Tilers and stone fitters cut large floor tiles, pavers and slabs on site, often far from a tap. They need a portable wet tile saw that two people can carry in, stand on a bench and plug into an ordinary outlet. It must cut straight through, cut bevels for outside corners, and start a cut from above for openings. Slurry gets everywhere, and the user stands in it, so moving parts must survive it and wiring must stay dry.

The saw takes the trade's common 254 mm diamond blade. The maker builds machines for the building trades, 4,000 of this one a year, and assembles them by hand. There is no money for tools for pieces that differ only in being left- or right-handed.

| Need | Target or limit |
|---|---|
| Blade | 254 mm, bore 25.4 mm, 3,500 rpm |
| Supply | one 120 V, 15 A outlet (NEMA 5-15) for everything |
| Cut in one pass | 500 mm long, 70 mm deep |
| Widest tile | 900 mm, cut 300 mm from one edge |
| Bevels | 0, 22.5 and 45 degrees |
| Start from above | in stone 40 mm thick |
| Water | both blade faces wetted; 12 litres on board |
| Feeding by hand, no stone | under 20 N |
| Straightness | 0.5 mm in 300 mm at 30 N feed |
| Heaviest slab | 20 kg, centred; still cut through |
| Upward pull on the cutting unit, locked for carrying | 150 N |
| Bench space, ready to cut, without cord | 1,550 x 950 mm |
| Mass, dry | 45 kg |
| Works cost | 450 dollars |

**Design reasoning**

**What the stone asks for**

A 254 mm blade at 3,500 rpm has a rim speed of π x 0.254 x 3,500/60 = 46.5 m/s. To cut right through, it must run below the supporting face, so I set it 5 mm under. That puts the spindle 122 mm above the table. Everything beside the blade must then stay more than 70 mm above the table.

A 500 mm block needs more travel than its own length, because the blade is wide where it enters. At 80 mm thickness the blade reaches 120 mm ahead of its spindle, so travel must approach 600 mm.

**Move the stone or the blade**

A cutting head on an overhead beam would leave the stone still. But cord, hose and motor would then travel some 600 mm on every cut, on guides above the spray. I move the table instead.

A bridge over the table would hold the head from both sides. A 900 mm tile between two posts 48 mm deep makes 996 mm, over the 950 mm allowed. So one post stands on the left rail, and the head reaches over the table from it. The post's face is 356 mm from the blade, and the right side is open. The price is an overhang that the post must hold against twisting.

**One bar guides, two wheels follow**

Two profiled rails with ball carriages would run lightly, but they cost more, need careful alignment and dislike slurry. The cost aim decides for one 20 mm bar of hardened stainless steel on the left, with two sealed ball bushes, and two acetal wheels on the right. Only the bar fixes the line of cut. The wheels run in a channel of the right rail with 0.7 mm of play, and its roof keeps the table from tipping.

Lined plain sleeves would cost less. But pushed at the side table's outer edge, 654 mm from the bar, the table would jam once their friction reached 300/(2 x 654) = 0.23, and asking users to push near the cut would bring their hands to the blade. The friction of ball bushes stays under 0.01. If seals, bellows and wheels drag with 12 N, the most I estimate for plain sleeves at the line of cut, the push at that edge is 12/(1 - 2 x 0.01 x 654/270) = 12.6 N, with the bushes' centres 270 mm apart. At 20 x 28 x 30 mm the bushes are slim enough for a 32 mm tube, and leave it a wall of 2 mm.

The bushes sit at the ends of this tube, which is 300 mm long for a long base. Rubber bellows cover the bar, and the tube's ends reach inside them, so the bellows stand only 126 mm apart. The bar's length follows: two collars of 26, one closed bellows of 102, the 126 between, and one open bellows of 754 make 1,034 mm, for 652 mm of travel. With the whole tube between the bellows, the saw would grow by 174 mm to 1,580 mm, over the limit.

**Frame and pan**

Two hollow aluminium rails, 48 x 92 mm with 2.5 mm walls and 984 mm long, join two end caps. One cap shape serves front and rear, and its window is the carrying grip. A polypropylene pan hangs on ledges of the rails. It holds about 18 litres to the brim, and ribs 14 mm deep stiffen its floor. Two trays lead drips from overhanging tiles back to it.

**A post that must not twist**

At 30 N, feeding twists the post by 30 x 0.356 = 10.7 N m. The casting is open on one side to take the cord, and an open box twists easily. Slanted ribs therefore run from the pivot's hub and form a diamond round the cord's path. Four M8 screws clamp the post to the rail's outer wall through steel spacers, so they do not squeeze the hollow rail.

**Plunging**

The head swings on a 20 mm shaft, 140 mm behind the spindle. A 22 degree swing lifts the blade by 54 mm. A torsion spring of 6 mm wire, 44 mm mean diameter and 12.5 turns gives 0.132 N m per degree. Wound by 165 degrees, less about 12 for play, it gives 20 N m with the head down and 17 with it up. A knob clamps any height. A screw sets the lowest one, and a sliding lever hooks under that screw's head for carrying.

**Where the bevel axis lies**

An axis in the table's face would need only one groove, but its pivots would stand in the stone's way. I put it 131 mm above the table. Straight above the blade, it would lift the lower edge by 40 mm at 45 degrees, and the blade would miss the table. Set 57 mm to the left, it brings the edge to 5.5 mm below the table at 45 degrees. In between it dips to about 16.5 mm at 22.5 degrees, so that groove is 20 mm deep.

**Water away from current**

A submersible pump feeds two 2.8 mm nozzles, one at each face of the blade. It plugs into a switched socket on the head, so it runs whenever the motor is switched on. All the head's connections but the pump's plug lie above a closed deck on the motor, under a gasketed cover. Cooling air enters at the motor's far end and never passes them. The cord carries a ground-fault breaker.

**How 4,000 a year are made**

- Caps, tables, post, head and guards are die-cast A380. This asks for even walls of 3 to 4 mm, draft and ribs. Iron would add about 4 kg in the table's 4 mm top alone, and the other castings would use up the rest of the mass allowance.
- Rails, bearing housing and rip-guide base are extruded. Screw ports cost nothing in a constant section. The rails need two dies because only the right one has the wheels' channel; no tool is spent on a mere mirror image.
- Pan, trays, housings and knobs are moulded, with draft and walls of 2.5 to 3 mm.
- Fence, latch, bracket and wrenches are laser-cut. Studs, flanges and spacers are turned.
- The geared motor, pump, blade, switch, cord, bellows, ball bushes, bearings and screws are bought.

**Putting it together**

The post goes on the left rail, then both rails on the rear cap. Pan, pump and right tray follow. The table, with bar, bellows and wheels already on it, runs in from the front, and the front cap closes the frame. Motor and guard are built into the head, and the head goes on the post. The fitter winds the spring by flats on the shaft and pins it. Then come wiring, blade, outer guard, rear tray, side table and rip guide.

**Check against the brief**

| Target | Verdict |
|---|---|
| Blade, speed | met by spigot and bought motor; other bores do not fit |
| Supply | met: 14 A + 25 W / 120 V = 14.2 A at full load; a 15 A motor would make it 15.2 A, so the motor is one rated at 14 A, and cuts thick stone a little slower |
| Cut in one pass | met: 527 mm long at 79 mm deep |
| Widest tile | met: about 350 mm on the post's side, less for thick stone, which meets the cord there; open on the other |
| Bevels | met; 0 and 45 have stops, 22.5 is set by a pointer |
| Start from above | met: the raised blade clears the table by 49 mm |
| Water | met: two nozzles, about 18 litres to the brim |
| Feeding by hand | to be tested: estimate up to 13 N, at the side table's outer edge |
| Straightness | to be tested; estimate 0.4 mm |
| Heaviest slab | met: the bar takes 103 N and sags about 1.6 mm, the table at the blade 0.5 mm of the 5 mm |
| Pull when locked | to be tested: 150 x 317/91 = 520 N at the lever's fork, plus the spring's surplus lift |
| Bench space | met: 1,406 x 854 mm |
| Mass | met: 39 kg |
| Works cost | not costed; pieces, bought parts, tools and assembly must be summed against the 450 dollars before release |

Weak spots remain. The rear splash flap brushes the table on bevel cuts: at 45 degrees its lower corner would lie about 16 mm under the table's face, so that corner must be cut back. Between its end stops, only friction holds the rip guide's angle; the push that makes the arm slip has yet to be worked out. How long bushes, bellows and wheels last in slurry isn't shown, and calls for an endurance run. The wiring housing still needs a splash test, so I claim no protection class.

design.py (build123d, millimetres) builds the pieces and their assembly, and ends with product, the parts list, where each made piece names the folder of its shop programs. Its other words: bodies: what moves as one, the first standing still; joins: how the copies of a body hold; joints: a tree, each at 0 in the pose drawn; after: joints that move first; holds_by: the pair that keeps a setting, or hand, or load; stops: copies that meet at the end of a range; springs: their two ends; cables: drawn only; order: each copy with the way it comes from, and how far; show: about six seconds of the product at work; comes_out: pulls right out; carries: the load of its use; yearly: how many are made in a year; spec: the ratings, loads, sizes and flows of such a product. Part 1 of 4:

FILE: design.py
"""Wet tile saw with a sliding table, a plunging head and a mitre tilt. x runs along the cut, +y is the post's side."""
import math
from functools import cache, partial

from build123d import *

# Layout
TABLE_Z, FRAME_Y, FRAME_X = 185, 82, -75  # the table's face; the frame's middle line; the front end of the rails
FEED = (-72, 580)  # travel of the table
BLADE_D, BLADE_BORE, BLADE_CORE, BLADE_RIM = 254, 25.4, 1.2, 1.5
BLADE_SINK = 5  # the head rests on its depth stop, with the blade so far below the table's face
SPINDLE = Vector(575, 0, TABLE_Z - BLADE_SINK + BLADE_D / 2)  # the origin of every piece of the head
WALL, SKIN = 3.5, 2.5  # of castings; of mouldings
PITCH = {4: 0.7, 5: 0.8, 6: 1, 8: 1.25, 10: 1.5, 12: 1.5, 16: 1.5}
X, Y, Z = Vector(1, 0, 0), Vector(0, 1, 0), Vector(0, 0, 1)

# Frame; widths count from its middle line
RAIL_L, RAIL_WALL, RAIL_IN, RAIL_OUT, RAIL_LOW, RAIL_TOP = 984, 2.5, 226, 274, 22, 114
PORTS = [(249, 100), (235, 52), (264, 53)]  # screw ports of a rail
LEDGE_Z, LEDGE_IN, LEDGE_T, LEDGE_LIP = 70, 214, 3, 6  # the pan's rim hooks over the lip of a ledge
TRACK_Z, TRACK_IN, TRACK_T = 82.8, 202, 3.3  # the wheels run in a channel, whose roof keeps slurry off and the table down
CAP_DEPTH, CAP_BOW, CAP_DRAFT, CAP_WALL, CAP_SEAT = 72, 2600, 4, 4, 7
WINDOW_TOP, SILL_BOW, GRIP_HALF, GRIP_DEPTH = 93.5, 26, 158, 14
GRIP_GROOVES, SIDE_GROOVES = (-93, -31, 31, 93), ((301, 88), (299.5, 61), (291, 34))
GRIP_SCREWS = [(y, 113) for y in range(-124, 125, 62)]
BAR_Y, BAR_Z, NOTCH = 188, 113, 25  # guide bar and table lock; how far the bar reaches into a cap
SHAFT_D, BUSH_D, PLAY = 20, 23, 0.05  # the pivot shaft runs in wrapped bushes 20 x 23
BALL_BUSH, BALL_PLAY = (28, 30), 0.01  # the guide bar, just as thick, runs in slim ball bushes 20 x 28 x 30
BAR_L = RAIL_L + 2 * NOTCH
TUBE_D, TUBE_BORE, TUBE_X, TUBE_L = 32, 22, 13, 300  # the tube's ends reach into the bellows
VENT_D, VENT_AT = 8, 72  # the two bellows trade their air through the tube
COLLAR_L, CUFF, BELLOWS_D, BELLOWS_BORE, BELLOWS_WALL, FOLDS = 26, 12, 58, 36, 0.8, 54
LATCH_X, LATCH_L, LATCH_T, LATCH_SQUARE = -66, 46, 4, 6
PAN_L, PAN_HALF, PAN_Z, PAN_WALL = 974, 223.5, 22, 3
PAN_RIBS, PAN_RIB_H = [*range(-420, 351, 35), 420], 14  # under the floor; they pass over the caps' sills
PEG, PEG_D, PEG_DROP = (-460, 221), 4.4, 4  # two pegs drop into the ledges; the pan's front is lifted to draw it out
DRAIN, DRAIN_D, PLUG_H, BAFFLE = (388, -74), 50, 18, (329, 29)  # from the pan's middle
PUMP_AT = Vector(815, 158, PAN_Z + PAN_WALL)
TRAY_WALL, TRAY_RIM, TRAY_SKIRT, TRAY_TAB = 3, 14, 16, 12
RIGHT_TRAY, RIGHT_TRAY_AT, RIGHT_TRAY_TABS = (646, 218, 34), Vector(325, -186, RAIL_TOP), (-250, 200)
REAR_TRAY, REAR_TRAY_GAP, REAR_TRAY_SCREW = (564, 268, 25), 82, (70, 24)
REAR_TRAY_LEAN, REAR_TRAY_SEAT = 8, 4  # the screws lean, so that drill and tap pass the cap's sill; their seats lean with them
RIGHT_TRAY_BRACES, REAR_TRAY_BRACES, BRACE_DEPTH = (-150, -50, 50, 150), (-250, -220, 220, 250), 40  # they lean on rail and cap

# Table; from the fence's face, the blade's plane and the table's face
TABLE_RIGHT, TABLE_LEFT, TABLE_SKIRT, TABLE_WALL = -182, 335, 28, 4
GROOVES = [((-4, 4), (-3, 3), 18), ((43, 56), (53, 62), 20), ((99, 119), (111, 118), 12)]  # mouth, floor and depth for 0, 22.5 and 45 degrees
DIAMOND, DIAMOND_X, DIAMOND_PITCH = (14, 19), 49, 76.2
TABLE_ROWS, SIDE_ROWS = {-52: 5, 152: 5}, {-238: 4, -317: 3}
TABLE_RIBS = [DIAMOND_X + (k + 0.5) * DIAMOND_PITCH for k in range(4)]
TAB_X, TAB_Y, TAB_T, SIDE_EDGE, SIDE_SKIRT = (86, 250), -172, 6, -384, 26
FENCE_T, FENCE_TOP, FENCE_SCREWS, FENCE_SCREW_Z, TICK = 3, 10, (-165, -82, 27, 180, 312), -18, 6.35
BELLY = [(TABLE_LEFT, -TABLE_SKIRT), (235, -TABLE_SKIRT, 300), (20, -60, 450), (TABLE_RIGHT, -TABLE_SKIRT)]
HOUSING_L, HOUSING_FOOT = 100, 6
HOUSING_X = TUBE_X + (TUBE_L - HOUSING_L) / 2
HOUSING_SCREWS = [(x, y) for x in (15, 85) for y in (-28, 28)]
BRACKET_X, BRACKET_Y, BRACKET_T, BRACKET_R, BRACKET_FOOT, BRACKET_DROP = (40, 354), -110, 3, 3, 32, 71
BRACKET_SCREWS = [(x, BRACKET_Y + 22) for x in (126, 278)]
WHEEL_X, WHEEL_D, WHEEL_W, WHEEL_SEAT, WHEEL_BORE, NUT_H = (70, 310), 28, 15, 10, 21.92, 6.8
AXLE_Z, AXLE_SET = TRACK_Z + WHEEL_D / 2 - TABLE_Z, 1.5  # slots level the table
RIP_Y, RIP_W, RIP_L, RIP_TOP, RIP_GAP = 180, 44, 209, 25, 0.3
RIP_BASE_W, RIP_DECK, RIP_FRONT, RIP_PIVOT, RIP_SLOT_R, RIP_SWING, RIP_SCREW_Z = RIP_W - 2, 19.3, -24, 31, 24, 45, -1
RIP_HEEL, RIP_DIAL_R, RIP_END, RIP_STOP = 44, 38, 39.5, (-15, 14.2)  # the arm's heel meets a stop screw when it is square
PAD_D, PAD_T = 22, 8  # the clamp's pad bridges the fence's notches

# Head; from the spindle, as (x, z) or (y, z)
PLUNGE_AT, PLUNGE, PLUNGE_SLOT_R = (140, 18), (0, 22), 40
PLUNGE_SLOT = (180 - PLUNGE[1], 180.8)  # it ends before the blade can reach a groove's floor, however the depth screw is set
MITRE_AT, MITRE, MITRE_SLOT_R, MITRE_START = (57, 9), 45, 56, 40
MITRE_BOLT = (MITRE_AT[0] + MITRE_SLOT_R * math.cos(math.radians(MITRE_START)), MITRE_AT[1] + MITRE_SLOT_R * math.sin(math.radians(MITRE_START)))
MITRE_STOPS = [(92.5, 24, 58), (92.5, 62, -32)]  # the seats of the stop screws for 0 and 45 degrees
MITRE_STOP_TOPS, MITRE_SPARE = (38.5, 77), 1.5  # where their heads meet the rear cheek; degrees that the slot leaves for setting them
HEAD_LOW, ARM_TOP, ARM_IN, FORK_IN, FORK_T, FORK_END = -11, 74, 78, 88, 7, 37
FORK_STOCK, FORK_FACE, FORK_RUNOUT = 1.2, 120, 10  # the front cheek is milled flat so far
SIDE_IN, POST_Y, CROSS_Y, HANDLE_SEAM = 330, FRAME_Y + RAIL_OUT, 205, 66
HANDLE_SCREWS = [(-174, 246), (-177, 306)]
LEVER_X, LEVER_Y, LEVER_T, LEVER_SCREWS, LEVER_TRAVEL = (-104, 58), (332, 374), 19.3, [(-54, 347), (5, 347)], 20
LEVER_NOSE, LEVER_RAMP, LEVER_SHOULDER, LEVER_FORK = 9.3, (-76, -66), 20, (6.3, 10)  # behind its nose the lever is deep, to bear a pull on the handle; its fork lies between two depths
ANVIL_X, ANVIL_END = (-24, 62), 378  # the ledge that lands on the depth screw
POST_HALF, POST_DEPTH, POST_BOSS, POST_LOW = 52, 48, 64, -305
POST_SCREWS = [(x, z) for x in (-30, 30) for z in (-287, -239)]
SLEEVE_D, SLEEVE_BORE, SLEEVE_FLANGE, SLEEVE_RELIEF = 16, 8.5, (19, 2), 0.4  # the spacers clamp the rail's outer wall to the post; their flanges stay clear of the inner wall
COVER_Z, COVER_T = (-196, -58), 3
POST_RIB, POST_CROSS_RIBS, POST_KNEE = 4.4, (COVER_Z[0] - 4, COVER_Z[1] + 4), (POST_HALF - 2, -140)
POST_BRACES = [((0, 0), (POST_KNEE[0], POST_CROSS_RIBS[1])), *[((0, z), POST_KNEE) for z in POST_CROSS_RIBS]]  # slanted ribs keep the open post from twisting, and leave its middle to the cord
COVER_SCREWS = [(x, z) for x in (-44, 44) for z in (COVER_Z[0] + 8, COVER_Z[1] - 8)]
STOP_AT, STOP_LUG, GLAND_Z, GROMMET_Z = (-91, 8), -62, -170, -82
HOLDER_Z, HOLDER_SCREWS, WRENCH_Y, WRENCH_T = -147, (-9, 9), 34, 3
POST_CLIP_Y, POST_CLIP_Z, POST_EARTH = 14, (-220, -100), (22, 30, -140)
SHAFT_Y, RETAINER_Y, RETAINER_T, PIVOT_BOSS = 198, 345.5, 12, 10
SHAFT_OUT, SHAFT_FLATS, SHAFT_RUNOUT = 11, (17, 8), 5  # a 17 mm spanner winds the spring by the shaft's end
SPRING_WIRE, SPRING_R, SPRING_TURNS, SPRING_PITCH, SPRING_LEGS, SPRING_Y, SPRING_PRELOAD = 6, 22, 12.5, 6.4, (32, 44), 328.4, 165  # it lifts the head through its whole swing
SPRING_END, RETAINER_PIN = SPRING_Y - SPRING_TURNS * SPRING_PITCH, (-24, -SPRING_R - SPRING_WIRE / 2 - 4)
STUD_HEX, STUD_HEAD, BUSHING_HEAD, STUD_D, STUD_JOURNAL, STUD_THREAD = 22, 5, 14, 18, 7.6, 19
GUARD_HALF, GUARD_FRONT_LOW, GUARD_KNOB, GUARD_HINGE, GUARD_LUG, FLAP_X = 24, 3, (-143, 24), (153, 10), 12, 166
GUARD_SWING = 99  # the outer guard opens for a change of blade
FLAP_SCREWS = [(6.5, 10), (17.5, 10)]
BOX_END, BOX_TOP, BOX_LOW = 118, 81, -42  # the box round the gear
CLIP_X, CLIP_Y = (-40, 30), 44
MOTOR_Z, MOTOR_D, MOTOR_END, MOTOR_TOP = 28, 96, 303.6, 77
MOTOR_FLANGE_T, GEAR_HALF, CORD_BEND = 20, 36, 30  # beside the gear case the cord turns on three times its size
TERMINAL_Y, TERMINAL_D, TERMINAL_TOP, EARTH_Y, O_RING = 212, 40, 81, 204, (44, 2.5)  # the motor's terminal boss rises into the air housing
MOTOR_SCREWS, FILTER_SCREWS = [(x, z) for x in (-40, 40) for z in (-18, 52)], (-22, 22)
FLANGE_D, FLANGE_T, FLANGE_LAND, SPINDLE_D, DRIVE = 69, 9, 52, 17, (16, 13, 5)  # the spindle's end has two flats
DRIVE_PLAY = 0.25  # across that end, so that the outer flange slips over it by hand
AIR_HALF, AIR_Y, AIR_FLOOR = 68, (120, 326), 56
DECK_T, DECK_SCREWS, CORD_AT, GASKET_T, GASKET_W = 3, (162, 278), (50, 160), 2, 6  # a deck and a gasket shut all wiring in the upper housing
DECK_Z = MOTOR_TOP + DECK_T
AIR_SEAM = DECK_Z + 0.7 * GASKET_T
SOCKET_Y, SOCKET_UP, SOCKET_CUT = 212, 17, (24, 22)  # the pump's switched socket
AIR_SCREWS = [(x, y) for x in (-58, 58) for y in (140, 262)]
FILTER_D, FILTER_HOLE, FILTER_ROOM, MOTOR_CAP_D = 78, 7.6, 16, 94
AIR_ROOF = [(115, 96), (163, 102), (185, 117), (336, 112)]  # y and height at the sides
SWITCH_AT, CHEEK = Vector(0, 262, 130), 19.5
NOZZLE_AT, NOZZLE_WALL, NOZZLE_BORE, NOZZLE_TABS, NOZZLE_TAB_Z, INLET_Y = (-112.5, -12), 12, 2.8, (-126, -99), 10, 31
NOZZLE_HEX, NOZZLE_HEAD, RISER_L, VALVE_Z = 10, 3, 36, 32
KNOB_FLOOR, KNOB_NUT, BIG_KNOB, SMALL_KNOB = 3.5, 4, (48, 24, 16), (19, 6, 10)  # reach, length of the hub, height of the arms

cut, keep = partial(add, mode=Mode.SUBTRACT), partial(add, mode=Mode.INTERSECT)


# Sketches and features
def rounded(corners):
    """The corners (u, v) or (u, v, radius) of an outline, each as one point or as the three points of its arc."""
    points = [Vector(*c[:2]) for c in corners]
    for k, (p, corner) in enumerate(zip(points, corners)):
        a, b = (points[k - 1] - p).normalized(), (points[(k + 1) % len(points)] - p).normalized()
        half, r = math.radians(a.get_angle(b)) / 2, sum(corner[2:])
        yield [p + a * r / math.tan(half), p + (a + b).normalized() * (r / math.sin(half) - r), p + b * r / math.tan(half)] if r else [p]


def outline(*corners):
    turning = sum(a[0] * b[1] - a[1] * b[0] for a, b in zip(corners, corners[1:] + corners[:1]))
    runs, edges = list(rounded(corners if turning > 0 else corners[::-1])), []
    for run, following in zip(runs, runs[1:] + runs[:1]):
        edges += [Edge.make_three_point_arc(*run)] if len(run) == 3 else []
        edges += [Edge.make_line(run[-1], following[0])] if (run[-1] - following[0]).length > 1e-6 else []
    return Face(Wire(edges))


def symmetric(*half):
    """An outline from its half at u >= 0."""
    return outline(*half, *[(-u, *rest) for u, *rest in half[::-1] if u])


def rect(u0, u1, v0, v1, r=0):
    return outline((u0, v0, r), (u1, v0, r), (u1, v1, r), (u0, v1, r))


def disc(d, u=0, v=0):
    return Face(Wire.make_circle(d / 2, Plane((u, v, 0))))


def polar(r, angle, about=(0, 0)):
    return about[0] + r * math.cos(math.radians(angle)), about[1] + r * math.sin(math.radians(angle))


def hexagon(across):
    return outline(*[polar(across / math.sqrt(3), a) for a in range(0, 360, 60)])


def arc_slot(about, r, start, end, width):
    mid, ends = (start + end) / 2, (polar(r, start, about), polar(r, end, about))
    points = [polar(r + width / 2, start, about), polar(r + width / 2, mid, about), polar(r + width / 2, end, about), polar(width / 2, end + 90, ends[1]),
              polar(r - width / 2, end, about), polar(r - width / 2, mid, about), polar(r - width / 2, start, about), polar(width / 2, start - 90, ends[0])]
    return Face(Wire([Edge.make_three_point_arc(points[k], points[k + 1], points[(k + 2) % 8]) for k in (0, 2, 4, 6)]))


def inset(face, by):
    return Face(face.outer_wire().offset_2d(-by, kind=Kind.INTERSECTION)) if by else face


def laid(axis, solid, start, end):
    """A solid that stands on z = 0, laid along X (drawn in y, z), Y (in x, z) or Z."""
    plane, sign = {"X": (Plane.YZ, 1), "Y": (Plane.XZ, -1), "Z": (Plane.XY, 1)}[axis]
    return plane.location * Pos(0, 0, sign * start) * (solid if sign * (end - start) > 0 else solid.mirror(Plane.XY))


def prism(axis, face, start, end, draft=0):
    """A sketch extruded along an axis, narrowing toward its end by the draft."""
    face, way = face if face.normal_at().Z > 0 else -face, Z * abs(end - start)
    return laid(axis, Solid.extrude_taper(face, way, draft) if draft else Solid.extrude(face, way), start, end)


def bolt_slot(axis, about, r, start, end, mouth, throat, draft):
    """An M8 bolt runs in it with 0.35 to spare at each side, and meets its ends at the two angles."""
    depth, spare = abs(throat - mouth), math.degrees(0.3 / r)
    flank, span = [(4.35 + depth * fall(draft), 0), (4.35, depth)], end - start - 2 * spare
    run, cap = Solid.revolve(Plane.XZ * Pos(r, 0) * symmetric(*flank), span, Axis.Z), Solid.revolve(Plane.XZ * outline((0, 0), *flank, (0, depth)), 180, Axis.Z)
    slot = run.fuse(Pos(r, 0) * Rot(0, 0, 180) * cap, Rot(0, 0, span) * Pos(r, 0) * cap)
    return laid(axis, Pos(*about) * Rot(0, 0, start + spare) * slot.solid(), mouth, throat)


def eased(core, axis, radius=1):
    """A core with the edges of its far end rounded, which leaves fillets at the roots of walls and ribs."""
    return core.fillet(radius, [edge for face in core.faces().filter_by(axis).group_by(axis)[-1] for edge in face.edges()])


def turned(*profile):
    """A profile of (radius, z) revolved about z."""
    return Solid.revolve(Plane.XZ * outline(*profile), 360, Axis.Z)


def ring(bore, d, height):
    return turned((bore / 2, 0), (d / 2, 0), (d / 2, height), (bore / 2, height))


def on(at, way, x=None):
    """The place at a point, with z along way."""
    return Plane(Vector(at), x_dir=x, z_dir=way).location


def drilled(at, along, d, depth, **more):
    return dict(at=Vector(at), along=along, d=d, depth=depth, **more)


def tapped(at, along, size, depth):
    return drilled(at, along, size - PITCH[size], depth + 3 * PITCH[size], tap=size, tap_depth=depth, pitch=PITCH[size])


def reamed(at, along, d, depth):
    return drilled(at, along, d - 0.25, depth + 3, ream=d)


def with_holes(blank, holes):
    with BuildPart() as piece:
        add(blank)
        for hole in holes:
            r, depth = hole.get("ream", hole["d"]) / 2, hole["depth"]
            mouth = [(hole["tap"] / 2, -1), (hole["tap"] / 2, hole["tap_depth"]), (r, hole["tap_depth"])] if "tap" in hole else [(r, -1)]
            cut(on(hole["at"], hole["along"]) * turned((0, -1), *mouth, (r, depth), (0, depth + 0.6 * r)))
    return piece.part


def seats(frame, holes, grip):
    """Where the screws of these holes bear on what they hold."""
    return [frame * on(hole["at"] - hole["along"] * grip, -hole["along"]) for hole in holes]


def fall(degrees):
    return math.tan(math.radians(degrees))


# Frame
def rail_section(track):
    """The fluted outline and its hollow."""
    floor, roof = LEDGE_Z - LEDGE_LIP, RAIL_TOP - RAIL_WALL
    ledge = [(RAIL_IN, floor - LEDGE_T), (LEDGE_IN, floor - LEDGE_T), (LEDGE_IN, LEDGE_Z), (LEDGE_IN + LEDGE_T, LEDGE_Z), (LEDGE_IN + LEDGE_T, floor), (RAIL_IN, floor)]
    channel = [(RAIL_IN, TRACK_Z - TRACK_T), (TRACK_IN, TRACK_Z - TRACK_T), (TRACK_IN, TRACK_Z), (RAIL_IN, TRACK_Z), (RAIL_IN, roof), (TRACK_IN, roof), (TRACK_IN, RAIL_TOP)]
    shoulder = [(RAIL_IN, RAIL_TOP, 4)] if track else [(RAIL_IN, 100, 5), (239, RAIL_TOP, 4)]
    inner = [(*corner, 0.8) for corner in ledge + channel * track] + shoulder * (not track)
    flutes = [(260, RAIL_TOP, 5), (262, 100, 5), (RAIL_OUT, 98, 4), (RAIL_OUT, 74, 4), (265, 68, 3), (RAIL_OUT, 62, 4), (RAIL_OUT, RAIL_LOW, 8), (RAIL_IN, RAIL_LOW, 8)]
    with BuildSketch() as hollow:
        add(inset(outline(*shoulder, *flutes), RAIL_WALL))
        cut([disc(11, *port) for port in PORTS])
        cut([rect(245, 253, 100, RAIL_TOP), rect(RAIL_IN, 235, 49, 55), rect(264, RAIL_OUT, 50, 56)])
        fillet([v for v in hollow.vertices() if any(math.dist((v.X, v.Y), port) < 5.6 for port in PORTS)], 0.5)
    return outline(*inner, *flutes), hollow.faces()[0]


def rail_blank(track):
    outer, hollow = rail_section(track)
    with BuildPart() as rail:
        add(prism("X", outer, 0, RAIL_L))
        cut([prism("X", face, 0, RAIL_L) for face in (hollow, *[disc(5, *port) for port in PORTS])])
    return rail.part


POST_AT = SPINDLE + (PLUNGE_AT[0], POST_Y, PLUNGE_AT[1])
PORT_HOLES = [tapped((x, *port), way, 6, 22) for x, way in ((0, X), (RAIL_L, -X)) for port in PORTS]
POST_PLACES = [(POST_AT.X - FRAME_X + x, POST_AT.Z + z) for x, z in POST_SCREWS]
PEG_HOLES = [drilled((RAIL_L / 2 + side * PEG[0], PEG[1], LEDGE_Z - LEDGE_LIP - LEDGE_T), Z, 7, 5) for side in (1, -1)]
SLEEVE_HOLES = [drilled((x, RAIL_IN, z), Y, SLEEVE_D + 0.25, 6) for x, z in POST_PLACES]
TRAY_PILOTS = [drilled((FRAME_X + RAIL_L - RIGHT_TRAY_AT.X - x, PORTS[0][0], RAIL_TOP), -Z, 3.3, 8) for x in RIGHT_TRAY_TABS]
LEFT_RAIL_HOLES = [*PORT_HOLES, PEG_HOLES[0], *SLEEVE_HOLES, *[drilled((x, RAIL_OUT, z), -Y, 9, 6) for x, z in POST_PLACES]]
RIGHT_RAIL_HOLES = [*PORT_HOLES, PEG_HOLES[1], *TRAY_PILOTS]


def make_left_rail():
    return with_holes(rail_blank(False), LEFT_RAIL_HOLES)


def make_right_rail():
    return with_holes(rail_blank(True), RIGHT_RAIL_HOLES)


SLEEVE_L = RAIL_OUT - RAIL_WALL - RAIL_IN + SLEEVE_RELIEF
SLEEVE = [(SLEEVE_FLANGE[0] / 2, -SLEEVE_FLANGE[1]), (SLEEVE_FLANGE[0] / 2, 0), (SLEEVE_D / 2, 0), (SLEEVE_D / 2, SLEEVE_L - 0.3), (SLEEVE_D / 2 - 0.3, SLEEVE_L)]


def make_post_spacer():
    with BuildPart() as spacer:
        add(turned((0, SLEEVE[0][1]), *SLEEVE, (0, SLEEVE_L)))
        cut(prism("Z", disc(SLEEVE_BORE), SLEEVE[0][1], SLEEVE_L))
    return spacer.part


CAP_OUTLINE = [(270, -14), (306, 72, 140), (297, 124, 12), (0, 156, 2500)]
WINDOW = [(208, 4.5, 12), (212, 59, 2), (228, 61, 4), (228, WINDOW_TOP, 5)]
WELLS = [(side * y, z) for side in (-1, 1) for y, z in PORTS]


def cap_form(wall):
    with BuildPart() as form:
        add(prism("X", inset(symmetric(*CAP_OUTLINE), wall), 0, CAP_DEPTH + 4, CAP_DRAFT))
        bow = inset(outline((CAP_BOW - 150, -30), (CAP_BOW, -30), (CAP_BOW, 113), (CAP_BOW - 45, 165), (CAP_BOW - 150, 165)), wall)
        keep(Pos(CAP_DEPTH - CAP_BOW, 0, 0) * Rot(0, 0, -10) * Solid.revolve(Plane.XZ * bow, 20, Axis.Z))
        corners, start = symmetric((302, -90), (306, 131), (0, 200)), 38 - 1.4 * wall
        keep(prism("X", corners, -1, start).fuse(prism("X", corners, start, 80, 52)))
        cut(prism("Y", outline((0, wall), (100, wall + 100 * fall(1)), (100, -30), (0, -30)), -320, 320))
    return form.part


def groove(y, z, way=1, wall=0):
    """A finger groove that runs out in the wall's draft; (y, z) lies on the wall."""
    out = Vector(0, math.copysign(1, y), 0) if z < 100 else Z
    return on(Vector(0, y, z) + out * 6.8, X * way - out * fall(0.7)) * Pos(0, 0, -2) * Solid.make_cylinder(9 + wall, 60)


def grip_top(y):
    return 141.5 - y * y / 5000

@cache
def cap_body():
    with BuildPart() as body:
        add(cap_form(0))
        cut(prism("X", symmetric(*WINDOW), 90, 0, 1))
        cut([prism("X", disc(14, *well), 80, CAP_SEAT, 1) for well in WELLS])
        cut([prism("X", disc(34, y, BAR_Z), 80, NOTCH + CAP_WALL, 1) for y in (-BAR_Y, BAR_Y)])
        cut([groove(y, grip_top(y)) for y in GRIP_GROOVES] + [groove(side * y, z) for side in (-1, 1) for y, z in SIDE_GROOVES])
    return body.part

def cap_casting():
    with BuildPart() as room:
        add(cap_form(CAP_WALL))
        cut(prism("X", inset(symmetric(*WINDOW), -3), 90, 0, 1))
        cut([prism("X", disc(20, *well), 80, 0, 1) for well in WELLS])
        cut([prism("X", disc(41, y, BAR_Z), 80, NOTCH, 1) for y in (-BAR_Y, BAR_Y)])
        cut([prism("X", rect(y - 13, y + 13, 92, 102), 80, NOTCH, 1) for y in (-BAR_Y, BAR_Y)])
        cut([prism("X", web, 80, 0, 1) for web in (rect(-210, 210, -5, 10), rect(222, 236, 51, 64), rect(-236, -222, 51, 64))])
        cut([prism("X", disc(9.1, *at), 80, GRIP_DEPTH, 0.5) for at in GRIP_SCREWS])
        cut([prism("X", rect(y - 4.4, y + 4.4, 90, 103, 2), 80, REAR_TRAY_SCREW[1] - 7, 0.5) for y in (-REAR_TRAY_SCREW[0], REAR_TRAY_SCREW[0])])
    with BuildPart() as cap:
        add(cap_body())
        cut(room.part)
        cut([prism("X", rect(y - 30, y + 30, 82, 170, 3), 0, NOTCH, 1) for y in (-BAR_Y, BAR_Y)])
        cut(prism("X", rect(-BAR_Y, BAR_Y, 82, 170), 0, GRIP_DEPTH))
        cut(prism("Z", disc(1400, SILL_BOW - 700), -1, 10))
        cut([prism("X", disc(7, *well), 0, CAP_SEAT, 1.5) for well in WELLS])
        cut([prism("X", disc(12.4, y, BAR_Z), NOTCH, NOTCH + CAP_WALL, 1.5) for y in (-BAR_Y, BAR_Y)])
    return cap.part


CEILING = WINDOW_TOP - 90 * fall(1)  # of the window, at the cap's inner face
GRIP_HOLES = [tapped((GRIP_DEPTH, *at), X, 4, 11) for at in GRIP_SCREWS]
REAR_TRAY_HOLES = [tapped((REAR_TRAY_SCREW[1], side * REAR_TRAY_SCREW[0], CEILING + REAR_TRAY_SCREW[1] * fall(1)), Z.rotate(Axis.Y, REAR_TRAY_LEAN - 1), 5, 12) for side in (-1, 1)]


def make_end_cap():
    return with_holes(cap_casting(), GRIP_HOLES + REAR_TRAY_HOLES)


def grip_form(wall):
    half = GRIP_HALF - 0.5
    return prism("X", inset(symmetric((half, CEILING + 0.4, 4), (half, grip_top(half) - 1, 4), (0, 283 - grip_top(half) - 1, 2000)), wall), GRIP_DEPTH, wall, 1)


def grip_body():
    with BuildPart() as body:
        add(grip_form(0))
        cut([Pos(GRIP_DEPTH, 0, 0) * groove(y, grip_top(y), -1) for y in GRIP_GROOVES])
        cut([prism("X", disc(9, *at), 0, GRIP_DEPTH - SKIN, 1) for at in GRIP_SCREWS])
    return body.part


def make_grip_cover():
    with BuildPart() as room:
        add(grip_form(3))
        cut([prism("X", disc(14, *at), 0, GRIP_DEPTH, 1) for at in GRIP_SCREWS])
        cut([Pos(GRIP_DEPTH, 0, 0) * groove(y, grip_top(y), -1, SKIN) for y in GRIP_GROOVES])
    with BuildPart() as cover:
        add(grip_body())
        cut(room.part)
        cut([prism("X", disc(4.6, *at), GRIP_DEPTH, 0, 1) for at in GRIP_SCREWS])
    return cover.part


BAR_HOLES = [tapped((0, 0, 0), Z, 10, 22), tapped((0, 0, BAR_L), -Z, 10, 22)]
COLLAR_HOLE = tapped((TUBE_D / 2, 0, 7), -X, 5, 9)


def make_guide_bar():
    """Its skin is hardened, its tapped ends stay soft; the chamfers spare the bushes' seals."""
    r = (SHAFT_D - BALL_PLAY) / 2
    return with_holes(turned((0, 0), (r - 1, 0), (r, 1), (r, BAR_L - 1), (r - 1, BAR_L), (0, BAR_L)), BAR_HOLES)


COLLAR = [(TUBE_D / 2, 0), (TUBE_D / 2, COLLAR_L - 1), (TUBE_D / 2 - 1, COLLAR_L)]


def make_collar():
    return with_holes(turned((SHAFT_D / 2, 0), *COLLAR, (SHAFT_D / 2, COLLAR_L)), [COLLAR_HOLE])


def make_latch():
    with BuildPart() as latch:
        add(prism("Z", rect(-12, LATCH_L, -12, 12, 10), 0, LATCH_T))
        cut(prism("Z", rect(*[-LATCH_SQUARE / 2 - 0.15, LATCH_SQUARE / 2 + 0.15] * 2, 0.5), 0, LATCH_T))
    return latch.part


PAN_H = LEDGE_Z - PAN_Z + PAN_WALL


def pan_basin(wall):
    with BuildPart() as basin:
        add(prism("Z", inset(rect(-PAN_L / 2 + 12, PAN_L / 2 - 12, -211, 211, 32), wall), PAN_H, wall, 8))
        fillet(basin.faces().sort_by(Axis.Z)[0].edges(), 12 - wall)
    return basin.part


def pan_body():
    with BuildPart() as body:
        add(pan_basin(0))
        add(prism("Z", rect(-PAN_L / 2, PAN_L / 2, -PAN_HALF, PAN_HALF, 14), PAN_H, PAN_H - PAN_WALL, 1))
        add([prism("Z", rect(x - 1.5, x + 1.5, -200, 200), PAN_H - PAN_WALL, PAN_H - 16, 1) for x in (2 - PAN_L / 2, PAN_L / 2 - 2)])
        for side in (-1, 1):
            add(prism("Z", rect(20 - PAN_L / 2, PAN_L / 2 - 20, side * (PAN_HALF - 3), side * (PAN_HALF - 0.2)), PAN_H - PAN_WALL, PAN_H - PAN_WALL - LEDGE_LIP + 1, 1))
            add(prism("Z", disc(PEG_D, PEG[0], side * PEG[1]), PAN_H - PAN_WALL, PAN_H - PAN_WALL - LEDGE_LIP - PEG_DROP, 1))
        add([prism("Z", face, 0, -PAN_RIB_H, 1) for face in (disc(5.6), *[rect(x - 1.2, x + 1.2, -188, 188) for x in PAN_RIBS])])
    return body.part


def make_water_pan():
    x, y = BAFFLE
    with BuildPart() as pan:
        add(pan_body())
        cut(pan_basin(PAN_WALL))
        add(prism("Z", outline((x, y, 4), (x + 58, y), (x + 58, y + 3), (x + 3, y + 3, 1), (x + 3, y + 82), (x, y + 82)), PAN_WALL, 43, 0.6))
        cut(prism("Z", disc(DRAIN_D, *DRAIN), PAN_WALL, 0))
    return pan.part


def plug_body():
    """Its bead snaps under the pan's floor."""
    with BuildPart() as body:
        add(turned((0, -8), (DRAIN_D / 2 - 1.5, -8), (DRAIN_D / 2 + 1.8, -PAN_WALL - 1.2), (DRAIN_D / 2 + 0.8, -PAN_WALL), (DRAIN_D / 2 + 0.8, 0), (30, 0), (29, PLUG_H, 4), (0, PLUG_H)))
        add(Pos(19, 0, PLUG_H - 1) * turned((0, 0), (6.5, 0), (6, 20, 5.5), (0, 20)))
    return body.part


def make_drain_plug():
    with BuildPart() as plug:
        add(plug_body())
        cut(turned((0, -8), (21, -8), (20, PLUG_H - 5, 3), (0, PLUG_H - 5)))
    return plug.part


def tray(size, ways, toes=()):
    """A drip tray whose floor falls toward its ways: (x, half width, flange, reach, open) of a spout or a tab.
    With the toes (x, y) of its braces it is hollowed from below; without, it is the outer body."""
    length, width, top = size
    plan, rise = rect(-length / 2, length / 2, -width, 0, 22), top - 11 - TRAY_WALL

    def water(wall):
        with BuildPart() as basin:
            add(prism("Z", inset(plan, TRAY_RIM - wall), top, -1, 5))
            add([prism("Z", rect(x - half - wall, x + half + wall, -26 if spout else 4 - TRAY_RIM - wall, reach + 6), top, -1, 5) for x, half, _, reach, spout in ways])
            cut(prism("X", outline((200, -9), (200, TRAY_WALL - wall), (-28, TRAY_WALL - wall), (-width, rise + TRAY_WALL - wall), (-width, -9)), -length, length))
        return basin.part

    braces = [prism("Z", rect(x - 2, x + 2, -width, 40), top, -BRACE_DEPTH, 0.55) &
              prism("X", outline((0, top), (0, 0), (y, 0), (y - 0.4, -BRACE_DEPTH), (y - 12, -BRACE_DEPTH), (-0.8 * width, rise), (-0.8 * width, top)), x - 3, x + 3) for x, y in toes]
    with BuildPart() as room:
        add(prism("Z", inset(plan, TRAY_WALL), 0, top - TRAY_WALL, 2))
        add(prism("Z", rect(-length, length, -2 * width, 200), 0, min(top - TRAY_SKIRT, TRAY_TAB - TRAY_WALL)))
        add(prism("Z", inset(plan, -0.2), 0, top - TRAY_SKIRT))
        cut([water(TRAY_WALL), *braces])
    with BuildPart() as body:
        add(prism("Z", plan, 0, top, 2))
        fillet(body.faces().sort_by(Axis.Z)[-1].edges(), 3)
        add([prism("Z", rect(x - half - flange, x + half + flange, -6, reach), 0, TRAY_TAB, 1) for x, half, flange, reach, _ in ways])
        cut(water(0))
        if toes:
            cut(room.part)
            add([brace.split(Plane.XY, Keep.BOTTOM) for brace in braces])
    return body.part


RIGHT_TRAY_WAYS = [(RIGHT_TRAY_TABS[0], 22, 2, FRAME_Y - TRACK_IN - RIGHT_TRAY_AT.Y + 7, True), (RIGHT_TRAY_TABS[1], 22, 2, 32, False)]  # the spout bridges the wheels' channel
REAR_TRAY_WAYS = [(0, 56, 26, REAR_TRAY_GAP + 34, True)]


def make_right_tray():
    with BuildPart() as piece:
        add(tray(RIGHT_TRAY, RIGHT_TRAY_WAYS, [(x, FRAME_Y - RAIL_OUT - RIGHT_TRAY_AT.Y - 0.3) for x in RIGHT_TRAY_BRACES]))
        cut([prism("Z", disc(4.8, x, FRAME_Y - PORTS[0][0] - RIGHT_TRAY_AT.Y), 0, TRAY_WALL) for x in RIGHT_TRAY_TABS])
    return piece.part


def make_rear_tray():
    with BuildPart() as piece:
        add(tray(REAR_TRAY, REAR_TRAY_WAYS, [(x, REAR_TRAY_GAP - CAP_DEPTH + x * x / (2 * CAP_BOW) - 0.5) for x in REAR_TRAY_BRACES]))
        for side in (-1, 1):
            mouth = Pos(side * REAR_TRAY_SCREW[0], REAR_TRAY_GAP - REAR_TRAY_SCREW[1], TRAY_TAB)
            seat = Plane(Rot(REAR_TRAY_LEAN, 0, 0) * Pos(0, 0, -REAR_TRAY_SEAT))
            add(mouth * prism("Z", disc(11.5, 0, seat.origin.Y), -TRAY_WALL, -2 * TRAY_WALL, 3).split(seat))
            cut(mouth * prism("Z", disc(6.2, 0, seat.origin.Y / 2), 0, -TRAY_TAB))
    return piece.part


# Table
TABLE_PLAN = [(-2, TABLE_RIGHT), (423, TABLE_RIGHT, 14), (452, -45, 900), (455, 165, 380), (347, TABLE_LEFT, 14), (-2, TABLE_LEFT)]
SIDE_PLAN = [(0, TABLE_RIGHT, 12), (0, SIDE_EDGE, 12), (236, SIDE_EDGE, 12), (336, -283, 170), (338, TABLE_RIGHT, 12)]
GUIDE_Y, GUIDE_Z = FRAME_Y + BAR_Y, BAR_Z - TABLE_Z


def diamonds(rows, grow, depth):
    a, b = DIAMOND
    places = [(DIAMOND_X + k * DIAMOND_PITCH, y) for y, count in rows.items() for k in range(count)]
    shape = prism("Z", inset(outline((a, 0, 1.5), (0, b, 1.5), (-a, 0, 1.5), (0, -b, 1.5)), -grow), 0, -depth, 2)
    return [Pos(x, y, 0) * shape for x, y in places]


def gutter(plan):
    return prism("Z", inset(plan, 7), 0, -1.5, 10).cut(prism("Z", inset(plan, 10), -1.5, 0, 10))


def table_grooves(wall):
    """The blade's grooves, with upright walls where the blade leans."""
    return [prism("X", inset(outline((min(a, c - 1), 0), (max(b, d + 1), 0), (d, -depth, 1), (c, -depth, 1)), -wall), -5, 460) for (a, b), (c, d), depth in GROOVES]


@cache
def table_body():
    with BuildPart() as body:
        add(prism("Z", outline(*TABLE_PLAN), -TABLE_SKIRT, 0, 1))
        cut(prism("Z", rect(-5, 0, -200, 400), -TABLE_SKIRT, 0))
        cut(gutter(outline(*TABLE_PLAN)))
        cut(table_grooves(0) + diamonds(TABLE_ROWS, 0, TABLE_SKIRT))
        cut([prism("Z", rect(x - 13, x + 13, TABLE_RIGHT - 5, TAB_Y + 10, 3), 0, -TAB_T, 2) for x in TAB_X])
    return body.part


HOUSING_HOLES = [tapped((HOUSING_X + x, GUIDE_Y + y, -TABLE_SKIRT), Z, 6, 17) for x, y in HOUSING_SCREWS]
BRACKET_HOLES = [tapped((*at, -TABLE_SKIRT), Z, 6, 17) for at in BRACKET_SCREWS]
FENCE_HOLES = [tapped((0, y, FENCE_SCREW_Z), X, 5, 16) for y in FENCE_SCREWS]
TAB_HOLES = [tapped((x, TAB_Y, -TAB_T), -Z, 5, 18) for x in TAB_X]
TABLE_HOLES = HOUSING_HOLES + BRACKET_HOLES + FENCE_HOLES + TAB_HOLES


def table_casting():
    with BuildPart() as room:
        add(prism("Z", inset(outline(*TABLE_PLAN), TABLE_WALL), -TABLE_SKIRT, -WALL - 0.5, 1.5))
        cut(prism("Y", outline((-5, 0), (TABLE_WALL + 0.8, 0), (TABLE_WALL, -TABLE_SKIRT), (-5, -TABLE_SKIRT)), -200, 400))
        cut(table_grooves(3) + diamonds(TABLE_ROWS, 3, 14))
        cut([prism("Z", rect(x - 2, x + 2, -200, 400), 0, -22, 1.5) for x in TABLE_RIBS])
        cut([prism("Z", rect(x, TABLE_RIBS[-1], y - 2, y + 2), 0, -22, 1.5) for x, y in ((TABLE_RIBS[0], BRACKET_SCREWS[0][1]), (-5, GUIDE_Y - 28), (-5, GUIDE_Y + 28))])
        cut([prism("Z", disc(13, hole["at"].X, hole["at"].Y), 0, -TABLE_SKIRT, 1) for hole in HOUSING_HOLES + BRACKET_HOLES])
        cut([prism("Z", rect(-5, 13, y - 4.6, y + 4.6, 2), 0, -24, 1) for y in FENCE_SCREWS])
        cut([prism("Z", rect(x - 16, x + 16, -200, TAB_Y + 13, 5), 0, -TAB_T - WALL, 1.5) for x in TAB_X])
        cut([prism("Z", rect(x - 4.8, x + 4.8, -200, TAB_Y + 5, 4), 0, -22, 1) for x in TAB_X])
    with BuildPart() as belly:
        add(prism("X", outline(*BELLY[1:3], (TABLE_RIGHT + 20, -TABLE_SKIRT), (TABLE_RIGHT + 20, -20), (TABLE_LEFT - 20, -20), (TABLE_LEFT - 20, -TABLE_SKIRT)), 0, 5))
        keep(prism("Y", outline((0, -TABLE_SKIRT), (TABLE_WALL, -TABLE_SKIRT), (TABLE_WALL - 1, -62), (0, -62)), -200, 400))
    with BuildPart() as table:
        add(table_body())
        cut(eased(room.part, Axis.Z))
        add(belly.part)
    return table.part


def make_table():
    return with_holes(table_casting(), TABLE_HOLES)


def side_table_body():
    with BuildPart() as body:
        add(prism("Z", outline(*SIDE_PLAN), -SIDE_SKIRT, 0, 1))
        add([prism("Z", rect(x - 12.8, x + 12.8, TABLE_RIGHT - 3, TAB_Y + 9, 4), -SIDE_SKIRT, 0, 1) for x in TAB_X])
        cut(gutter(outline(*SIDE_PLAN)))
        cut(diamonds(SIDE_ROWS, 0, SIDE_SKIRT))
        cut([Pos(x, TAB_Y, 0) * turned((0, 0), (5.7, 0), (5.7, -0.1), (2.8, -3), (2.75, -TAB_T), (0, -TAB_T)) for x in TAB_X])
    return body.part


def make_side_table():
    with BuildPart() as room:
        add(prism("Z", inset(outline(*SIDE_PLAN), WALL), -SIDE_SKIRT, -WALL, 1.5))
        cut(diamonds(SIDE_ROWS, 3, 12))
        cut([prism("Z", rect(x - 1.8, x + 1.8, -400, -170), 0, -22, 1.5) for x in (TAB_X[0], 164, TAB_X[1] - 10)])
    with BuildPart() as side:
        add(side_table_body())
        cut(eased(room.part, Axis.Z))
        cut([prism("Z", rect(x - 20, x + 20, TABLE_RIGHT, TAB_Y + 20), -SIDE_SKIRT, -TAB_T, 1) for x in TAB_X])
        cut(prism("X", outline((TABLE_RIGHT - 46, -SIDE_SKIRT), (SIDE_EDGE - 1, -14), (SIDE_EDGE - 1, -SIDE_SKIRT)), -5, 350))
    return side.part


FENCE_NOTCHES = [((-3.5, 3.5), (-2.5, 2.5), 22), ((40, 54), (55, 62), 21), ((92, 112), (112, 119), 12)]
FENCE_TICKS = [((-y, FENCE_TOP), (-y, FENCE_TOP - (7 if k % 4 == 0 else 4))) for k in range(-28, 52) for y in [k * TICK] if not any(a - 3 < y < b + 8 for (a, b), _, _ in FENCE_NOTCHES)]


def engraved(blank, ticks, top):
    with BuildPart() as piece:
        add(blank)
        cut([on((*a, top), Z, Vector(*b) - Vector(*a)) * prism("Z", rect(0, math.dist(a, b), -0.12, 0.12), 0, -0.3) for a, b in ticks])
    return piece.part


def fence_blank():
    """Drawn flat, as seen from the front."""
    notches = [corner for (a, b), (c, d), depth in FENCE_NOTCHES for corner in ((a, FENCE_TOP, 1), (c, -depth, 1), (d, -depth, 1), (b, FENCE_TOP, 1))]
    corners = [(TABLE_RIGHT, FENCE_TOP, 3), *notches, (TABLE_LEFT, FENCE_TOP, 3), (*BELLY[0], 3), *BELLY[1:3], (*BELLY[3], 3)]
    with BuildPart() as fence:
        add(prism("Z", outline(*[(-y, *rest) for y, *rest in corners]), 0, FENCE_T))
        cut([prism("Z", disc(5.5, -y, FENCE_SCREW_Z), 0, FENCE_T) for y in FENCE_SCREWS])
    return fence.part


def make_fence():
    return engraved(fence_blank(), FENCE_TICKS, FENCE_T)


HOUSING_TOP = -TABLE_SKIRT - GUIDE_Z
# The two close holes on one diagonal place the table; it is squared to its travel before the screws are tightened
HOUSING_DRILLING = [drilled((x, y, HOUSING_TOP), -Z, 6.4 if (x - HOUSING_L / 2) * y > 0 else 6.6, 9) for x, y in HOUSING_SCREWS] + [tapped((x, 0, -22), Z, 5, 9) for x in (15, 85)]


def housing_section():
    """The set screws press the tube into a vee."""
    low, apex = HOUSING_TOP - HOUSING_FOOT, TUBE_D / math.sqrt(2)
    bore = disc(TUBE_D + 1.2) & symmetric((0, apex), (30, apex - 30), (0, -40))
    return symmetric((22, -22, 21.9), (22, 16, 12), (4, 23, 4), (4, low, 4), (37, low, 1), (37, HOUSING_TOP, 1)), bore.face()


def make_bearing_housing():
    outer, bore = housing_section()
    with BuildPart() as housing:
        add(prism("X", outer, 0, HOUSING_L))
        cut(prism("X", bore, 0, HOUSING_L))
    return with_holes(housing.part, HOUSING_DRILLING)


TUBE_HOLES = [drilled((TUBE_D / 2, 0, z), -X, VENT_D, TUBE_D + 1) for z in (VENT_AT, TUBE_L - VENT_AT)] + [reamed((0, 0, 0), Z, *BALL_BUSH), reamed((0, 0, TUBE_L), -Z, *BALL_BUSH)]


def make_guide_tube():
    return with_holes(ring(TUBE_BORE, TUBE_D, TUBE_L), TUBE_HOLES)


def axle_slot(u, v):
    return rect(u - 4.2, u + 4.2, v - 4.2 - AXLE_SET, v + 4.2 + AXLE_SET, 4)


def make_roller_bracket():
    y, z, t, r = BRACKET_Y, -TABLE_SKIRT, BRACKET_T, BRACKET_R
    with BuildPart() as bracket:
        add(prism("X", outline((y, z, r + t), (y + BRACKET_FOOT, z), (y + BRACKET_FOOT, z - t), (y + t, z - t, r), (y + t, z - BRACKET_DROP), (y, z - BRACKET_DROP)), *BRACKET_X))
        cut([prism("Z", disc(6.6, *at), z, z - t) for at in BRACKET_SCREWS])
        cut([prism("Y", axle_slot(x, AXLE_Z), y, y + t) for x in WHEEL_X])
    return bracket.part


WHEEL = [(WHEEL_D / 2, 0), (WHEEL_D / 2, WHEEL_W - 0.5), (WHEEL_D / 2 - 0.5, WHEEL_W)]
WHEEL_INSIDE = [(11.2, WHEEL_W), (10.7, WHEEL_W - 1.4), (10.7, WHEEL_W - 2.4), (WHEEL_BORE / 2, WHEEL_W - 2.8), (WHEEL_BORE / 2, WHEEL_W - WHEEL_SEAT)]


def make_wheel():
    """A 608 bearing snaps in behind its lip"""
    with BuildPart() as wheel:
        add(turned(*WHEEL, (9.5, WHEEL_W), (9.5, 0)))
        cut(turned((0, WHEEL_W), *WHEEL_INSIDE, (0, WHEEL_W - WHEEL_SEAT)))
    return wheel.part


RIP_JAW = -FENCE_T - PAD_T - 1.5
RIP_SECTION = [(RIP_FRONT, -9, 2), (RIP_JAW, -9, 1), (RIP_JAW, FENCE_TOP + 0.5, 0.5), (0, FENCE_TOP + 0.5, 0.5), (0, 0, 0.5), (14, 0, 1), (14, 9, 2), (RIP_END, 9, 0.5), (RIP_END, RIP_DECK, 0.5), (RIP_FRONT, RIP_DECK, 6)]
RIP_NOSE = [(2 * RIP_END - RIP_PIVOT - RIP_BASE_W / 2, RIP_BASE_W / 2), (RIP_END, RIP_END - RIP_PIVOT)]  # this corner is cut off for the arm's swing
RIP_INDEX = (RIP_PIVOT - RIP_DIAL_R - 10, RIP_PIVOT - RIP_DIAL_R)
RIP_HOLES = [tapped((RIP_PIVOT, 0, RIP_DECK), -Z, 5, 12), tapped((RIP_PIVOT - RIP_SLOT_R, 0, RIP_DECK), -Z, 8, 22)]

RIP_END_HOLES = [tapped((RIP_FRONT, 0, RIP_SCREW_Z), X, 8, 14), tapped((RIP_END, *RIP_STOP), -X, 4, 11)]
RIP_ARM_HOLE = reamed((RIP_PIVOT, 0, RIP_DECK), Z, 6, RIP_TOP - RIP_DECK)

def make_rip_base():
    with BuildPart() as base:
        add(prism("Y", outline(*RIP_SECTION), -RIP_BASE_W / 2, RIP_BASE_W / 2))
        cut(prism("Z", outline(*RIP_NOSE, (RIP_END, RIP_BASE_W / 2)), 0, RIP_DECK))
        cut(prism("Z", rect(RIP_INDEX[0] - 0.5, RIP_INDEX[1] + 0.5, -0.5, 0.5, 0.49), RIP_DECK, RIP_DECK - 0.3))
    return with_holes(base.part, RIP_HOLES + RIP_END_HOLES)


PAD = [(PAD_D / 2, 0), (PAD_D / 2, PAD_T - 0.5), (PAD_D / 2 - 0.5, PAD_T)]
PAD_HOLES = [tapped((0, 0, 0), Z, 8, PAD_T + 2.5), tapped((PAD_D / 2, 0, PAD_T / 2), -X, 4, 8.5)]


def make_clamp_pad():
    return with_holes(turned((0, 0), *PAD, (0, PAD_T)), PAD_HOLES)


def rip_arm_body():
    """Its plate is flush with the near guiding face, and bears a tick every 5 degrees."""
    with BuildSketch() as plan:
        add(disc(2 * RIP_DIAL_R, RIP_PIVOT))
        keep(outline((-10, -RIP_W / 2), (56, -RIP_W / 2), (56, 18), (32, 33, 8), (-10, 33)))
        add(rect(RIP_PIVOT, RIP_L, -RIP_W / 2, RIP_W / 2, 2))
    with BuildPart() as body:
        add(prism("Z", plan.face(), RIP_GAP, RIP_TOP, 0.6))
        cut([Pos(RIP_PIVOT, 0) * Rot(0, 0, 180 - a) * prism("Z", rect(RIP_DIAL_R - (3.5 if a % 15 else 6), RIP_DIAL_R + 1, -0.4, 0.4), RIP_TOP, RIP_TOP - 0.3, 20) for a in range(0, RIP_SWING + 1, 5)])
    return body.part


def rip_arm_casting():
    with BuildPart() as arm:
        add(rip_arm_body())
        cut([prism("Z", face, 0, RIP_DECK, 1) for face in (rect(-20, RIP_HEEL, -50, 50), rect(0, 80, RIP_W / 2, 50))])
        cut([eased(prism("Z", rect(x, x + 78, 3 - RIP_W / 2, RIP_W / 2 - 3, 2), 0, RIP_TOP - 3, 1.5), Axis.Z) for x in (RIP_HEEL + 3.5, RIP_L - 81)])
        cut(bolt_slot("Z", (RIP_PIVOT, 0), RIP_SLOT_R, 180 - RIP_SWING, 183, RIP_DECK, RIP_TOP, 1.5))
    return arm.part


def make_rip_arm():
    return with_holes(rip_arm_casting(), [RIP_ARM_HOLE])


# Knobs; a thin nut draws the head of a hexagon bolt M8 into each
def knob_plan(reach):
    tip, waist = 0.115 * reach + 3, 0.09 * reach + 9.5
    corners = [corner for a in (90, 210, 330) for corner in ((*polar(tip, a - 90, polar(reach, a)), 0.6 * tip), (*polar(tip, a + 90, polar(reach, a)), 0.6 * tip), (*polar(waist, a + 60), 0.4 * reach))]
    return outline(*corners)


def knob_socket(size):
    top = sum(size[1:])
    return prism("Z", hexagon(13.2 + 2 * (top - KNOB_FLOOR) * fall(0.5)), top, KNOB_FLOOR, 0.5)


def knob_body(size):
    reach, hub, height = size
    with BuildPart() as body:
        add(prism("Z", knob_plan(reach), hub, hub + height, 2))
        fillet(body.faces().sort_by(Axis.Z)[-1].edges(), 2)
        cut(knob_socket(size))
    return body.part


def knob(size):
    reach, hub, height = size
    with BuildPart() as room:
        add(prism("Z", inset(knob_plan(reach), SKIN), hub, hub + height - SKIN, 1))
        cut(prism("Z", disc(22), hub + height, 0, 1))
    with BuildPart() as piece:
        add(knob_body(size))
        cut(room.part)
        add(prism("Z", disc(22 - 2 * height * fall(1)), hub, 0, 1))
        cut(knob_socket(size))
        cut(prism("Z", disc(8.4), 0, KNOB_FLOOR))
    return piece.part


def make_large_knob():
    return knob(BIG_KNOB)


def make_small_knob():
    return knob(SMALL_KNOB)


# Post; from the pivot, on the face that meets the rail and the head
POST_OUTLINE = [(POST_HALF, POST_LOW, 12), (POST_HALF, POST_HALF, POST_HALF - 0.5)]
POST_HOLES = [tapped((x, 0, z), Y, 8, 23) for x, z in POST_SCREWS]
COVER_HOLES = [tapped((x, 0, z), Y, 4, 10) for x, z in COVER_SCREWS]
POST_FRONT = Pos(-POST_HALF, 0, HOLDER_Z) * Rot(0, 0, -1)  # the drafted front wall
HOLDER_HOLES = [drilled((POST_FRONT * Pos(0, 11, z)).position, Vector(1, -fall(1), 0).normalized(), 2.3, 8) for z in HOLDER_SCREWS]
POST_CLIP_HOLES = [drilled((POST_HALF - POST_CLIP_Y * fall(1), POST_CLIP_Y, z), Vector(-1, -fall(1), 0).normalized(), 3.4, 9) for z in POST_CLIP_Z]
POST_EARTH_HOLE, SHAFT_PIN_Y = tapped(POST_EARTH, Y, 4, 9), POST_BOSS - 8
POST_DRILLING = [*POST_HOLES, *COVER_HOLES, *HOLDER_HOLES, *POST_CLIP_HOLES, POST_EARTH_HOLE, reamed((0, 0, 0), Y, SHAFT_D, POST_BOSS + 2),
                 drilled((0, SHAFT_PIN_Y, 16), -Z, 6, 36), tapped((*STOP_AT, STOP_LUG), -Z, 6, 11), tapped((0, POST_DEPTH, GLAND_Z), -Y, 16, 10)]


def slot_boss(width, out=0):
    return arc_slot((0, 0), PLUNGE_SLOT_R + out, PLUNGE_SLOT[0], 183, width)


@cache
def post_body():
    with BuildPart() as body:
        add(prism("Y", symmetric(*POST_OUTLINE), 0, POST_DEPTH, 1))
        fillet(body.faces().sort_by(Axis.Y)[-1].edges(), 3)
        add(prism("Y", disc(32), POST_DEPTH - 1, POST_BOSS, 2))
        add(prism("Y", outline((STOP_AT[0] - 8, STOP_LUG, 2), (2 - POST_HALF, STOP_LUG), (2 - POST_HALF, STOP_LUG - 8), (STOP_AT[0] - 8, STOP_LUG - 8, 2)), 0, 15, 0.6))
        add(prism("Y", outline((STOP_AT[0] + 8, STOP_LUG - 6), (2 - POST_HALF, STOP_LUG - 6), (2 - POST_HALF, STOP_LUG - 40)), 0, 5, 2))
        cut([prism("Y", disc(11.5, *at), POST_DEPTH, 19, 2) for at in POST_SCREWS])
    return body.part


def post_casting():
    half, braces = POST_RIB / 2, [Edge.make_line((side * a, b), (side * c, d)) for (a, b), (c, d) in POST_BRACES for side in (-1, 1)]
    with BuildPart() as room:
        add(prism("Y", inset(symmetric(*POST_OUTLINE), WALL), 0, POST_DEPTH - WALL, 1))
        cut([prism("Y", face, POST_DEPTH, 0, 1) for face in (disc(32), slot_boss(16), slot_boss(14, 6.5), *[disc(18, *at) for at in POST_SCREWS])])
        cut([prism("Y", rect(x, math.copysign(60, x), z - 4.4, z + 4.4, 4), POST_DEPTH, 0, 0.5) for at, z in COVER_SCREWS for x in [at - math.copysign(4.5, at)]])
        cut([prism("Y", rect(-60, 60, z - half, z + half), POST_DEPTH, 0, 1) for z in (*POST_CROSS_RIBS, POST_SCREWS[0][1], POST_SCREWS[1][1])])
        cut(prism("Y", rect(-half, half, POST_CROSS_RIBS[1], 60), POST_DEPTH, 0, 1))
        cut([prism("Y", on(line @ 0, Z, line % 0) * rect(0, line.length, -half, half), POST_DEPTH, 0, 1) for line in braces])
        fillet([edge for edge in room.edges() if abs((edge % 0.5).Y) > 0.9 and any(line.distance_to((edge.center().X, edge.center().Z)) < half for line in braces)], 1.5)
        cut(prism("Y", disc(26, 0, GLAND_Z), POST_DEPTH, POST_DEPTH - 6.5, 2))
        cut(prism("Y", disc(9.4, *POST_EARTH[::2]), POST_DEPTH, POST_EARTH[1], 1))
    with BuildPart() as post:
        add(post_body())
        cut(eased(room.part, Axis.Y))
        cut(bolt_slot("Y", (0, 0), PLUNGE_SLOT_R, *PLUNGE_SLOT, 0, POST_DEPTH, 0.6))
    return post.part


def make_post():
    return with_holes(post_casting(), POST_DRILLING)


def post_cover_body():
    return prism("Y", rect(2 - POST_HALF, POST_HALF - 2, *COVER_Z, 5), 0, -COVER_T, 3)


def make_post_cover():
    with BuildPart() as cover:
        add(post_cover_body())
        cut([prism("Y", face, 0, -COVER_T) for face in (disc(16, 0, GROMMET_Z), *[disc(4.5, *at) for at in COVER_SCREWS])])
    return cover.part
